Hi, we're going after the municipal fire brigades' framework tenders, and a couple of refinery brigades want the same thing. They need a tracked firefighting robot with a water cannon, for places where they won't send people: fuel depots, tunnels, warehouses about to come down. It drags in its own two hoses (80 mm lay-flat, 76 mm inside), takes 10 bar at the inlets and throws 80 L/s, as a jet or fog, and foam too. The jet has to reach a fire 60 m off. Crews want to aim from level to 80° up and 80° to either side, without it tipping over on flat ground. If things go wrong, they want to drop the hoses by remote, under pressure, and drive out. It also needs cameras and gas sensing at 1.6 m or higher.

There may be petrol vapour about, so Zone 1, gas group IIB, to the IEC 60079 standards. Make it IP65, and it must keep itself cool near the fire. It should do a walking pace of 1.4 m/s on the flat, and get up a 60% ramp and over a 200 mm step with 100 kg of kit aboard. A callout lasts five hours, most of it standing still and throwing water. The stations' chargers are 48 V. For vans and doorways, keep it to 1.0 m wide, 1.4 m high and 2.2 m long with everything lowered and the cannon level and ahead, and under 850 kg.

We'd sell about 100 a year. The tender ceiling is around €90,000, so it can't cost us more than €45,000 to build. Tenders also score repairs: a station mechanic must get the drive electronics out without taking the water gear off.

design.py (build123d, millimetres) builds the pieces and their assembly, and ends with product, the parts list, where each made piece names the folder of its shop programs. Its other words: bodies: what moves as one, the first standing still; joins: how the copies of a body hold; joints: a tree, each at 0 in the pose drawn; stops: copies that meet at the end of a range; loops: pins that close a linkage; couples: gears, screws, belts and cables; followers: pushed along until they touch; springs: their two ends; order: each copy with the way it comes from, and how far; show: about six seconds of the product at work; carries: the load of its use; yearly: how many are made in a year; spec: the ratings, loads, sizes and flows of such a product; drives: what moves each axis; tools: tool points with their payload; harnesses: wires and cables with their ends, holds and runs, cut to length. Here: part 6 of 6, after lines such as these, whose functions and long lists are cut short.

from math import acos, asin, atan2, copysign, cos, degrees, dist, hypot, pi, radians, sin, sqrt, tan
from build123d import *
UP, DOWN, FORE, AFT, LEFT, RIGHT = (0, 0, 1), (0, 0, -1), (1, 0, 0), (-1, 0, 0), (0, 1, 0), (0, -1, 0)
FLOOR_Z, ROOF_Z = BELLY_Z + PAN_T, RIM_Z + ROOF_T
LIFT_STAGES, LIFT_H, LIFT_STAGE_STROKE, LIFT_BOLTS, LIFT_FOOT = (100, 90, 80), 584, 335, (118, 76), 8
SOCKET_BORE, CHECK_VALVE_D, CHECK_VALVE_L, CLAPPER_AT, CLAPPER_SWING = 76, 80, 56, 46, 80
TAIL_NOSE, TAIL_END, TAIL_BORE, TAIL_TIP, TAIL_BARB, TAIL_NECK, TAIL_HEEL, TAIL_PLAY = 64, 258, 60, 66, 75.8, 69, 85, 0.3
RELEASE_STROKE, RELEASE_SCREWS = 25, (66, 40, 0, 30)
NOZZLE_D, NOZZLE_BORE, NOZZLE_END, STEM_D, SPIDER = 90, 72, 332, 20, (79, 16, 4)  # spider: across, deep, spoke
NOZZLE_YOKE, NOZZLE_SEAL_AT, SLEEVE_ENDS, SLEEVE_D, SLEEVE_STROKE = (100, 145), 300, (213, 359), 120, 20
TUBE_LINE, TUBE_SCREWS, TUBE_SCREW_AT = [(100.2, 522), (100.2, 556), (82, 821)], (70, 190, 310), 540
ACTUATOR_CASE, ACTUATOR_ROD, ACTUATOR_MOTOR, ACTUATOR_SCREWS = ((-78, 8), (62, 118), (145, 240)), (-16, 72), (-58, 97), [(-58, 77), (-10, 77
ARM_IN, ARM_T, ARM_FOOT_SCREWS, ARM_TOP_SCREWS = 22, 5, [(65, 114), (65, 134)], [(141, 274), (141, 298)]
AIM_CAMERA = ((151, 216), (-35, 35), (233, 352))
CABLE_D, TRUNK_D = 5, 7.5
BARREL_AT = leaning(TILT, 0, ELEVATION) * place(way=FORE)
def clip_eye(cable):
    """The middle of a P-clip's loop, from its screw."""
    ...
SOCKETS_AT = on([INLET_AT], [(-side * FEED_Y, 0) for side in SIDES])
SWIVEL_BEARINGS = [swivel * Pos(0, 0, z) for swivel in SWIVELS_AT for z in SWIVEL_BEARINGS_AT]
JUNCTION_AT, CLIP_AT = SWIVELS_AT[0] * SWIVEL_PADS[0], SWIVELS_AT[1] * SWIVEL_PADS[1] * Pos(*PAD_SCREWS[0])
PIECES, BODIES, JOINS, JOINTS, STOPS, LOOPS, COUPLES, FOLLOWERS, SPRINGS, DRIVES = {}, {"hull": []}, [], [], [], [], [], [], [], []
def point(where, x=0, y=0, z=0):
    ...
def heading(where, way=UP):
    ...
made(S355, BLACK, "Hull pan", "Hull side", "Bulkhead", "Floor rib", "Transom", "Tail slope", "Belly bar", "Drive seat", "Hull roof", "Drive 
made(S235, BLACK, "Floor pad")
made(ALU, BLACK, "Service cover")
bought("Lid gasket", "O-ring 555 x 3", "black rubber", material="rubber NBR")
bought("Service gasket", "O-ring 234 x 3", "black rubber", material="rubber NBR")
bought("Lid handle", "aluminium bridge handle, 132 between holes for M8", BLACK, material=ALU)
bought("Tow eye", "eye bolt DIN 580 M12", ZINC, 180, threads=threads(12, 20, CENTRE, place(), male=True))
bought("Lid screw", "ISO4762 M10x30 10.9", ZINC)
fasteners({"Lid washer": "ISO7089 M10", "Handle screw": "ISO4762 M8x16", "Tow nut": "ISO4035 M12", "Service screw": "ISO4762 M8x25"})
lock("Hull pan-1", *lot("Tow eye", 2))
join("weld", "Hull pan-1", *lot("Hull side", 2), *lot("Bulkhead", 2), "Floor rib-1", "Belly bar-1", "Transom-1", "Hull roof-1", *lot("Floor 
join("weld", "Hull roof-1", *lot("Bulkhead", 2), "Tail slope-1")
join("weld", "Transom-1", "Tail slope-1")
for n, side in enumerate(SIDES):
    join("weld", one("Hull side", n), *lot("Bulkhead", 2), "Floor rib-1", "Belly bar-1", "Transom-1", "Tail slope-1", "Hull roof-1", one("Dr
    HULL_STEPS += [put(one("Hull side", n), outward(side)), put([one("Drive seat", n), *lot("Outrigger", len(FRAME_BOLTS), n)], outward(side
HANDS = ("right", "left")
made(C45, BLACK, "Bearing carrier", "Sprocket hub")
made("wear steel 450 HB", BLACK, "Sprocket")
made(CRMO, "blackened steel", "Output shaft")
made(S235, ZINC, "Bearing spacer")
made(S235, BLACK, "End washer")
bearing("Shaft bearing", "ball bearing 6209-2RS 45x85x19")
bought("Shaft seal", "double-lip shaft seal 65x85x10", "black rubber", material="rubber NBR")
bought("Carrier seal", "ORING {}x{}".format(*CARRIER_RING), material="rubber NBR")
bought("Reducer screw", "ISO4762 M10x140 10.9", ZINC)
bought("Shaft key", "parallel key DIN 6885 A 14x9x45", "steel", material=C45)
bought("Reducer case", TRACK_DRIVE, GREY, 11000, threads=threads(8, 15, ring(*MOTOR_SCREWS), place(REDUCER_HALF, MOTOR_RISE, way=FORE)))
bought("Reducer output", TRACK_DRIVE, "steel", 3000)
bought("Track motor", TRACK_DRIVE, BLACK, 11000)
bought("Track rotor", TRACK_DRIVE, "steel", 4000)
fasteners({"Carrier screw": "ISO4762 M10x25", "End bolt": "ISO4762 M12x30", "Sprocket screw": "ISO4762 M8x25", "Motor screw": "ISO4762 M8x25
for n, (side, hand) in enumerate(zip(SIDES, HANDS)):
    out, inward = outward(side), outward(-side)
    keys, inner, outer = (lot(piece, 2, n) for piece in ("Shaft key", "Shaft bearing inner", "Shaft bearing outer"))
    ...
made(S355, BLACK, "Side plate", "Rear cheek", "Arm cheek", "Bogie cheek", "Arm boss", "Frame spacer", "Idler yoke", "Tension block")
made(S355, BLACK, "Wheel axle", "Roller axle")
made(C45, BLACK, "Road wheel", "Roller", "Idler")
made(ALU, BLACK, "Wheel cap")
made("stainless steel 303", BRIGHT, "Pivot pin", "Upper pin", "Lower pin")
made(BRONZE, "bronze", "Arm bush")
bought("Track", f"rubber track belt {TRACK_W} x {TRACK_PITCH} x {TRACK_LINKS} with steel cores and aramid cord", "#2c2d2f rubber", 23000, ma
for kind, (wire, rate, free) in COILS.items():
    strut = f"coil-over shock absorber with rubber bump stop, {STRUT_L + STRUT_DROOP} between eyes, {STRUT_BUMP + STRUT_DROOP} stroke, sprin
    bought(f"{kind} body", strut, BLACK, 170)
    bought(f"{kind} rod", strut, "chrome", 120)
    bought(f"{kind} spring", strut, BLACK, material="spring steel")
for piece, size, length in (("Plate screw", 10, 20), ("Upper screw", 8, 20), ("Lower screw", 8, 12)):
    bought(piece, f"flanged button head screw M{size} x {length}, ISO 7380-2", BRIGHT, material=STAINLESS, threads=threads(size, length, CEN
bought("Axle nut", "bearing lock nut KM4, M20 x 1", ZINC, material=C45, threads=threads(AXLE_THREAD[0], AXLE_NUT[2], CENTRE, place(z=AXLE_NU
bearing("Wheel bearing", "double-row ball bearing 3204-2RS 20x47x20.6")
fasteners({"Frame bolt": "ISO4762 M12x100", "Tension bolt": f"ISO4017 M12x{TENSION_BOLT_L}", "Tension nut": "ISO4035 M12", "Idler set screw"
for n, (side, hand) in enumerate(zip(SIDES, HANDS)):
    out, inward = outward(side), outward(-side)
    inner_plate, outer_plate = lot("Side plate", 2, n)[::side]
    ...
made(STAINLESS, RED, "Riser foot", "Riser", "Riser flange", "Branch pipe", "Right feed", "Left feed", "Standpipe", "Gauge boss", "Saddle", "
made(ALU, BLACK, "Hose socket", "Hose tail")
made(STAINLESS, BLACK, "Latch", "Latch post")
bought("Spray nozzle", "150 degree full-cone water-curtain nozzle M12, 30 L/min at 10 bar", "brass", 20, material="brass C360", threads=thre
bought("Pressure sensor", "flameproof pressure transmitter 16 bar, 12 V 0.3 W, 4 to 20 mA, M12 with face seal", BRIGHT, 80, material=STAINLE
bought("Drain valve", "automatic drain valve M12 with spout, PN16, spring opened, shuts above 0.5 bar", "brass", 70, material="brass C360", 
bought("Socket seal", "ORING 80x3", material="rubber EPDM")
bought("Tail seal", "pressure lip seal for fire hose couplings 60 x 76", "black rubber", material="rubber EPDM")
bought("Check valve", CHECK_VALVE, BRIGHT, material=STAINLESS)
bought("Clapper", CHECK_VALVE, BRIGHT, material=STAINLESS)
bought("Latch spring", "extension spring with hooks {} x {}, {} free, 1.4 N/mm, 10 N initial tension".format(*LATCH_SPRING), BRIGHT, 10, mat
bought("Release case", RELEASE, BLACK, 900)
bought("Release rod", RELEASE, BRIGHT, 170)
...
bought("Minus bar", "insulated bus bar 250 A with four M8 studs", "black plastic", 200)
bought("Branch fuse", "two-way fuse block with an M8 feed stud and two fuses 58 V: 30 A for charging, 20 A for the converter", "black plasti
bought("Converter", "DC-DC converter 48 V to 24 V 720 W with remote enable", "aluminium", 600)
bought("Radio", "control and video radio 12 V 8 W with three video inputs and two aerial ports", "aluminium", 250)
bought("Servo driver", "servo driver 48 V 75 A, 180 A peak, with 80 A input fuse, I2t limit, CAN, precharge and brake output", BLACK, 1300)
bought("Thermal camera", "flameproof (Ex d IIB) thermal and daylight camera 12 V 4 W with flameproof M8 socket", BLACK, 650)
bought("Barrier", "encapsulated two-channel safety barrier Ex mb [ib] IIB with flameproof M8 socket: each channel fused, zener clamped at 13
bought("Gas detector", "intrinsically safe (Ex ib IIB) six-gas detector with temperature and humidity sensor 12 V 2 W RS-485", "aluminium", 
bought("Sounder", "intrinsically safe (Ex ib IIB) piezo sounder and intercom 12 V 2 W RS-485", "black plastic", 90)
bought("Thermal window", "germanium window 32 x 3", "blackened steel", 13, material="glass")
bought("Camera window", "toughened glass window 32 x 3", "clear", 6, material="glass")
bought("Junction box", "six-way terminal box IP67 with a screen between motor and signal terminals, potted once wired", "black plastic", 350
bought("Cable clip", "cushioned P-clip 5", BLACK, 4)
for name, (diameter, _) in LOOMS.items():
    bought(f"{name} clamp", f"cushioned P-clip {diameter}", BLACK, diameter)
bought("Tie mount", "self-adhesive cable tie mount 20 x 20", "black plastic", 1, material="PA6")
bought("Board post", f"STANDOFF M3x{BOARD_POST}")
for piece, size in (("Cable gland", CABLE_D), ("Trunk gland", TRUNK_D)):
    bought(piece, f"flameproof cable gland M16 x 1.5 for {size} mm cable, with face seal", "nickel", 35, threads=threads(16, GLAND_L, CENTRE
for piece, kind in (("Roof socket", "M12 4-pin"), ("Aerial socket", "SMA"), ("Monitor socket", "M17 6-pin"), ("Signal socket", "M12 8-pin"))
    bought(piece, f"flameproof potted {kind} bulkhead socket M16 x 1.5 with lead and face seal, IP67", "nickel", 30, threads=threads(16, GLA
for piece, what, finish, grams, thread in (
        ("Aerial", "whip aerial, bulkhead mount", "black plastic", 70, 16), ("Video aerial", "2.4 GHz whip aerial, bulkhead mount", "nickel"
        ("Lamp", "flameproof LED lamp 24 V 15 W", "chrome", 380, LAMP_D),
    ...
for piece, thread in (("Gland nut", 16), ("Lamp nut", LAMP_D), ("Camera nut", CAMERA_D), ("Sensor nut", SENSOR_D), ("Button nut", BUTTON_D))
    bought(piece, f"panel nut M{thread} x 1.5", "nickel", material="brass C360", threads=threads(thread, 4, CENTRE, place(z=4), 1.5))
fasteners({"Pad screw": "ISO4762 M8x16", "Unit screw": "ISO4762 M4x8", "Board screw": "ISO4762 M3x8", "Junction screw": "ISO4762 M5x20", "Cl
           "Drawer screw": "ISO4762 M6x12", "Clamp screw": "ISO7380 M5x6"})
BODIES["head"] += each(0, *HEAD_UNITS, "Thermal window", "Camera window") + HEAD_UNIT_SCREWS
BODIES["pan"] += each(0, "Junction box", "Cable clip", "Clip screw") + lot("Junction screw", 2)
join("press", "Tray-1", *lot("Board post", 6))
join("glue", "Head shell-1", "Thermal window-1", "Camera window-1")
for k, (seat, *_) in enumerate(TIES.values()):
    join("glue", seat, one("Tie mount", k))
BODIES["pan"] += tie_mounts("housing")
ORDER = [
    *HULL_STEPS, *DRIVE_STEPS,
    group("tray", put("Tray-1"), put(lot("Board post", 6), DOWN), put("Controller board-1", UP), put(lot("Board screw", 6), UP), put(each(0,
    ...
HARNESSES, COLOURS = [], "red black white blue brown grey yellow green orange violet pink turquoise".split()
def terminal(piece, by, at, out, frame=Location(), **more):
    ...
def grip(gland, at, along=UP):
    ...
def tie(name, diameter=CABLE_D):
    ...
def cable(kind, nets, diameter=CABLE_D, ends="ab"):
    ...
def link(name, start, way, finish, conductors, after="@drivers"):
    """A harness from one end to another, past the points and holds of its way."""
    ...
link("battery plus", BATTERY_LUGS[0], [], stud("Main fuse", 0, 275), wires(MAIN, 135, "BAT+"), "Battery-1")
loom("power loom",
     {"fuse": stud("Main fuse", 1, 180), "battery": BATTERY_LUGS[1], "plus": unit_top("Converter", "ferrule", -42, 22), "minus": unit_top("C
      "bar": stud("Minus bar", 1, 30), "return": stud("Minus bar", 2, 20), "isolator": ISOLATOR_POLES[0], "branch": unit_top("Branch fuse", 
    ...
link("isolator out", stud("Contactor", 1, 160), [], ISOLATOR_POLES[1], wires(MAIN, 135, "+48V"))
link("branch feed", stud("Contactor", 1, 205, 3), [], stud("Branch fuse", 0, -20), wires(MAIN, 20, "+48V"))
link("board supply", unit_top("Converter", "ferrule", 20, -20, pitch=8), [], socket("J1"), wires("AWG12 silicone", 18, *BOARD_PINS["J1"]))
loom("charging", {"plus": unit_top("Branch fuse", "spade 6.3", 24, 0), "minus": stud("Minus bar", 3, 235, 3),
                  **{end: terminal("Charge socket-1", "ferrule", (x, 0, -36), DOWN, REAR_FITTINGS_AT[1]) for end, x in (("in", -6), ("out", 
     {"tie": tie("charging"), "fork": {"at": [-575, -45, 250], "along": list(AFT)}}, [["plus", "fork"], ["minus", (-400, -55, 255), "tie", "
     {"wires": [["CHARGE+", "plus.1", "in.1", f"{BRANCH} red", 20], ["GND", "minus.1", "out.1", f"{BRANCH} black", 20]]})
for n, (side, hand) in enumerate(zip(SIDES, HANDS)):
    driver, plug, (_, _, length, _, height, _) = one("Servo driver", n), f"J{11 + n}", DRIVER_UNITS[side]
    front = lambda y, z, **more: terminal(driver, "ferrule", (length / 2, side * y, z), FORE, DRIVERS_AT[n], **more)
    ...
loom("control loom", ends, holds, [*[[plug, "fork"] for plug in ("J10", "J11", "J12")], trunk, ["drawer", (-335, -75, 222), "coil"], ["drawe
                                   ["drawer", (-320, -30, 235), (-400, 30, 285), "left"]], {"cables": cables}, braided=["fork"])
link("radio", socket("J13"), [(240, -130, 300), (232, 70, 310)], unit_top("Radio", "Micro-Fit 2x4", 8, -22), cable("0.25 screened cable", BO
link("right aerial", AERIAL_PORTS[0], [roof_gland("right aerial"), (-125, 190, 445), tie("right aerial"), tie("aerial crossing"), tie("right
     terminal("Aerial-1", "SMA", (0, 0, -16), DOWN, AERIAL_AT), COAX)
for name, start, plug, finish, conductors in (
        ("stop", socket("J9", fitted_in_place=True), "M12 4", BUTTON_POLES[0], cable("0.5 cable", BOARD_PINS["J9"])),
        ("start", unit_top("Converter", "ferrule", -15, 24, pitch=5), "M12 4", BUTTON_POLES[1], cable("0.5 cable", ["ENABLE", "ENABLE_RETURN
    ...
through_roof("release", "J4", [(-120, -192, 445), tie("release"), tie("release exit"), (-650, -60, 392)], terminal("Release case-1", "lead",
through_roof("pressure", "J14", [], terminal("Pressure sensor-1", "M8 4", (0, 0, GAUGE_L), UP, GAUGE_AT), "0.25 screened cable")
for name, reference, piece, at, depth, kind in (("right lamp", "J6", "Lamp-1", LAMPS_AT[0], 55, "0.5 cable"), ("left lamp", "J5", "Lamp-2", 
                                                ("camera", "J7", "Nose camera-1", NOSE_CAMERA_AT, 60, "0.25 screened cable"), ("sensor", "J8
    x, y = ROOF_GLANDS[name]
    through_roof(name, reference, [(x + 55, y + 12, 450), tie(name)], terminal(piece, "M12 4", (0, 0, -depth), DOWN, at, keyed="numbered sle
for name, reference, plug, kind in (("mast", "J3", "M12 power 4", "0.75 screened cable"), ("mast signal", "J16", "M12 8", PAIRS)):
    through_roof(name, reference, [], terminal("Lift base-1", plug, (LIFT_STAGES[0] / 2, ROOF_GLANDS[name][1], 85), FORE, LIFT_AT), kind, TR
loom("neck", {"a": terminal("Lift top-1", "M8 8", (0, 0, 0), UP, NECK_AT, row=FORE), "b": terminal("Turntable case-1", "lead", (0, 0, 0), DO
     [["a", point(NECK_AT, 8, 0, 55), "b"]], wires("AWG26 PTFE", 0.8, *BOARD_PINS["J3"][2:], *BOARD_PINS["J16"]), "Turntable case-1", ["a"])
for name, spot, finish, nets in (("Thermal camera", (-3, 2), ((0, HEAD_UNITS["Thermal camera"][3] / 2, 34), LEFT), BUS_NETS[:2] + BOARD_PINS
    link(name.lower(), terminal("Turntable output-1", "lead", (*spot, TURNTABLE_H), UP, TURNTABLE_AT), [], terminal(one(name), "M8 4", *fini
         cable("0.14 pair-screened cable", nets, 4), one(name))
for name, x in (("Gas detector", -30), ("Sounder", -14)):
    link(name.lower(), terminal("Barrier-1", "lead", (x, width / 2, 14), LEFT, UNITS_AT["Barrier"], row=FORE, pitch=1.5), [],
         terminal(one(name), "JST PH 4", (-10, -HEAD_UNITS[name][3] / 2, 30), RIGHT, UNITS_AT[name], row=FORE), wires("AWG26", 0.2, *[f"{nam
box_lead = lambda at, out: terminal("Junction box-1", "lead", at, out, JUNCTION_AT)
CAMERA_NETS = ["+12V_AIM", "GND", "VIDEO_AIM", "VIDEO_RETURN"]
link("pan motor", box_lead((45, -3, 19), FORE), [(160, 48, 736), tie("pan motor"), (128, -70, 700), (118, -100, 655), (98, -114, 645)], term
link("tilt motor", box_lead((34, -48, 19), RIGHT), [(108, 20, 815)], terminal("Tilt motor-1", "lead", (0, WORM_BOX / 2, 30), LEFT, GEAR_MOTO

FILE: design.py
link("nozzle", box_lead((45, 19, 19), FORE), [(160, 48, 714), tie("nozzle"), (138, -55, 685), (142, -105, 668), grip("Cable clip-1", point(CLIP_AT, *clip_eye(CABLE_D)), heading(CLIP_AT, RIGHT)), (300, -125, 660), (440, -115, 710), (500, -100, 810)],
     terminal("Nozzle actuator-1", "M8 6", (ACTUATOR_MOTOR[0] - 19, ACTUATOR_MOTOR[1], 285), AFT, BARREL_AT), cable("0.14 pair-screened robot cable", ["JET_A", "JET_B", *CAMERA_NETS]), "Clip screw-1")
link("aim camera", terminal("Nozzle actuator-1", "lead", (ACTUATOR_CASE[0][1], 76, 160), FORE, BARREL_AT),
     [point(BARREL_AT, 45, 70, 135), point(BARREL_AT, 66, 40, 94), point(BARREL_AT, 82, -4, 104),
      {"tie": "Camera arm-1", "at": point(BARREL_AT, 106, 3.5 - ARM_IN, 152), "along": heading(BARREL_AT, (0.8, 0, 0.6))}],
     terminal("Aim camera-1", "M8 4", (162, -15, AIM_CAMERA[2][0]), DOWN, BARREL_AT), cable("0.25 screened cable", CAMERA_NETS), "Clip screw-1")

product = {
    "name": "Tracked firefighting robot", "yearly": 100, "pieces": PIECES, "bodies": BODIES, "joins": JOINS, "joints": JOINTS, "loops": LOOPS, "couples": COUPLES, "springs": SPRINGS,
    "stops": STOPS, "followers": FOLLOWERS, "drives": DRIVES, "order": ORDER, "harnesses": HARNESSES,
    "tools": [{"on": "Foam tube-1", "at": point(BARREL_AT, z=TUBE_LINE[-1][1]), "payload_kg": 2}, {"on": "Hull roof-1", "at": [0, 0, ROOF_Z], "payload_kg": 100}],  # the water in the barrel, and the rated load
    "carries": [{"on": ["Nozzle body-1"], "newtons": 3600, "way": UPSTREAM}, {"on": ["Hull roof-1"], "newtons": 1000}],  # the recoil of 80 L/s at the full 1 MPa, and the payload
    "show": [{"move": {"left sprocket": 720, "right sprocket": 720}, "seconds": 1.5},
             {"move": {"lift": LIFT_STAGE_STROKE, "head": 120, "tilt": -35}, "seconds": 1.5},
             {"move": {"pan": -60, "head": -60, "pattern": -SLEEVE_STROKE / 2}, "seconds": 1},
             {"move": {"pan": 60, "head": 60, "tilt": 25, "pattern": 0}, "seconds": 1.5},
             {"move": {"pan": 0, "head": 0, "tilt": 0, "lift": 0, "hose release": RELEASE_STROKE, "left sprocket": 360, "right sprocket": 1080}, "seconds": 1.5}],
    "spec": {"grams": 660000,
             "volts": 48, "watts": 6300, "ip": 65, "run_hours": 5,
             "flows": [{"of": "water", "bar": 10, "in": point(inlet, z=TAIL_END - 5), "out": point(BARREL_AT, NOZZLE_BORE / 2 - 4, 0, NOZZLE_END),
                        "open": {f"{hand} clapper {k}": CLAPPER_SWING for k in (1, 2)}} for hand, inlet in zip(HANDS, SOCKETS_AT)]},
}
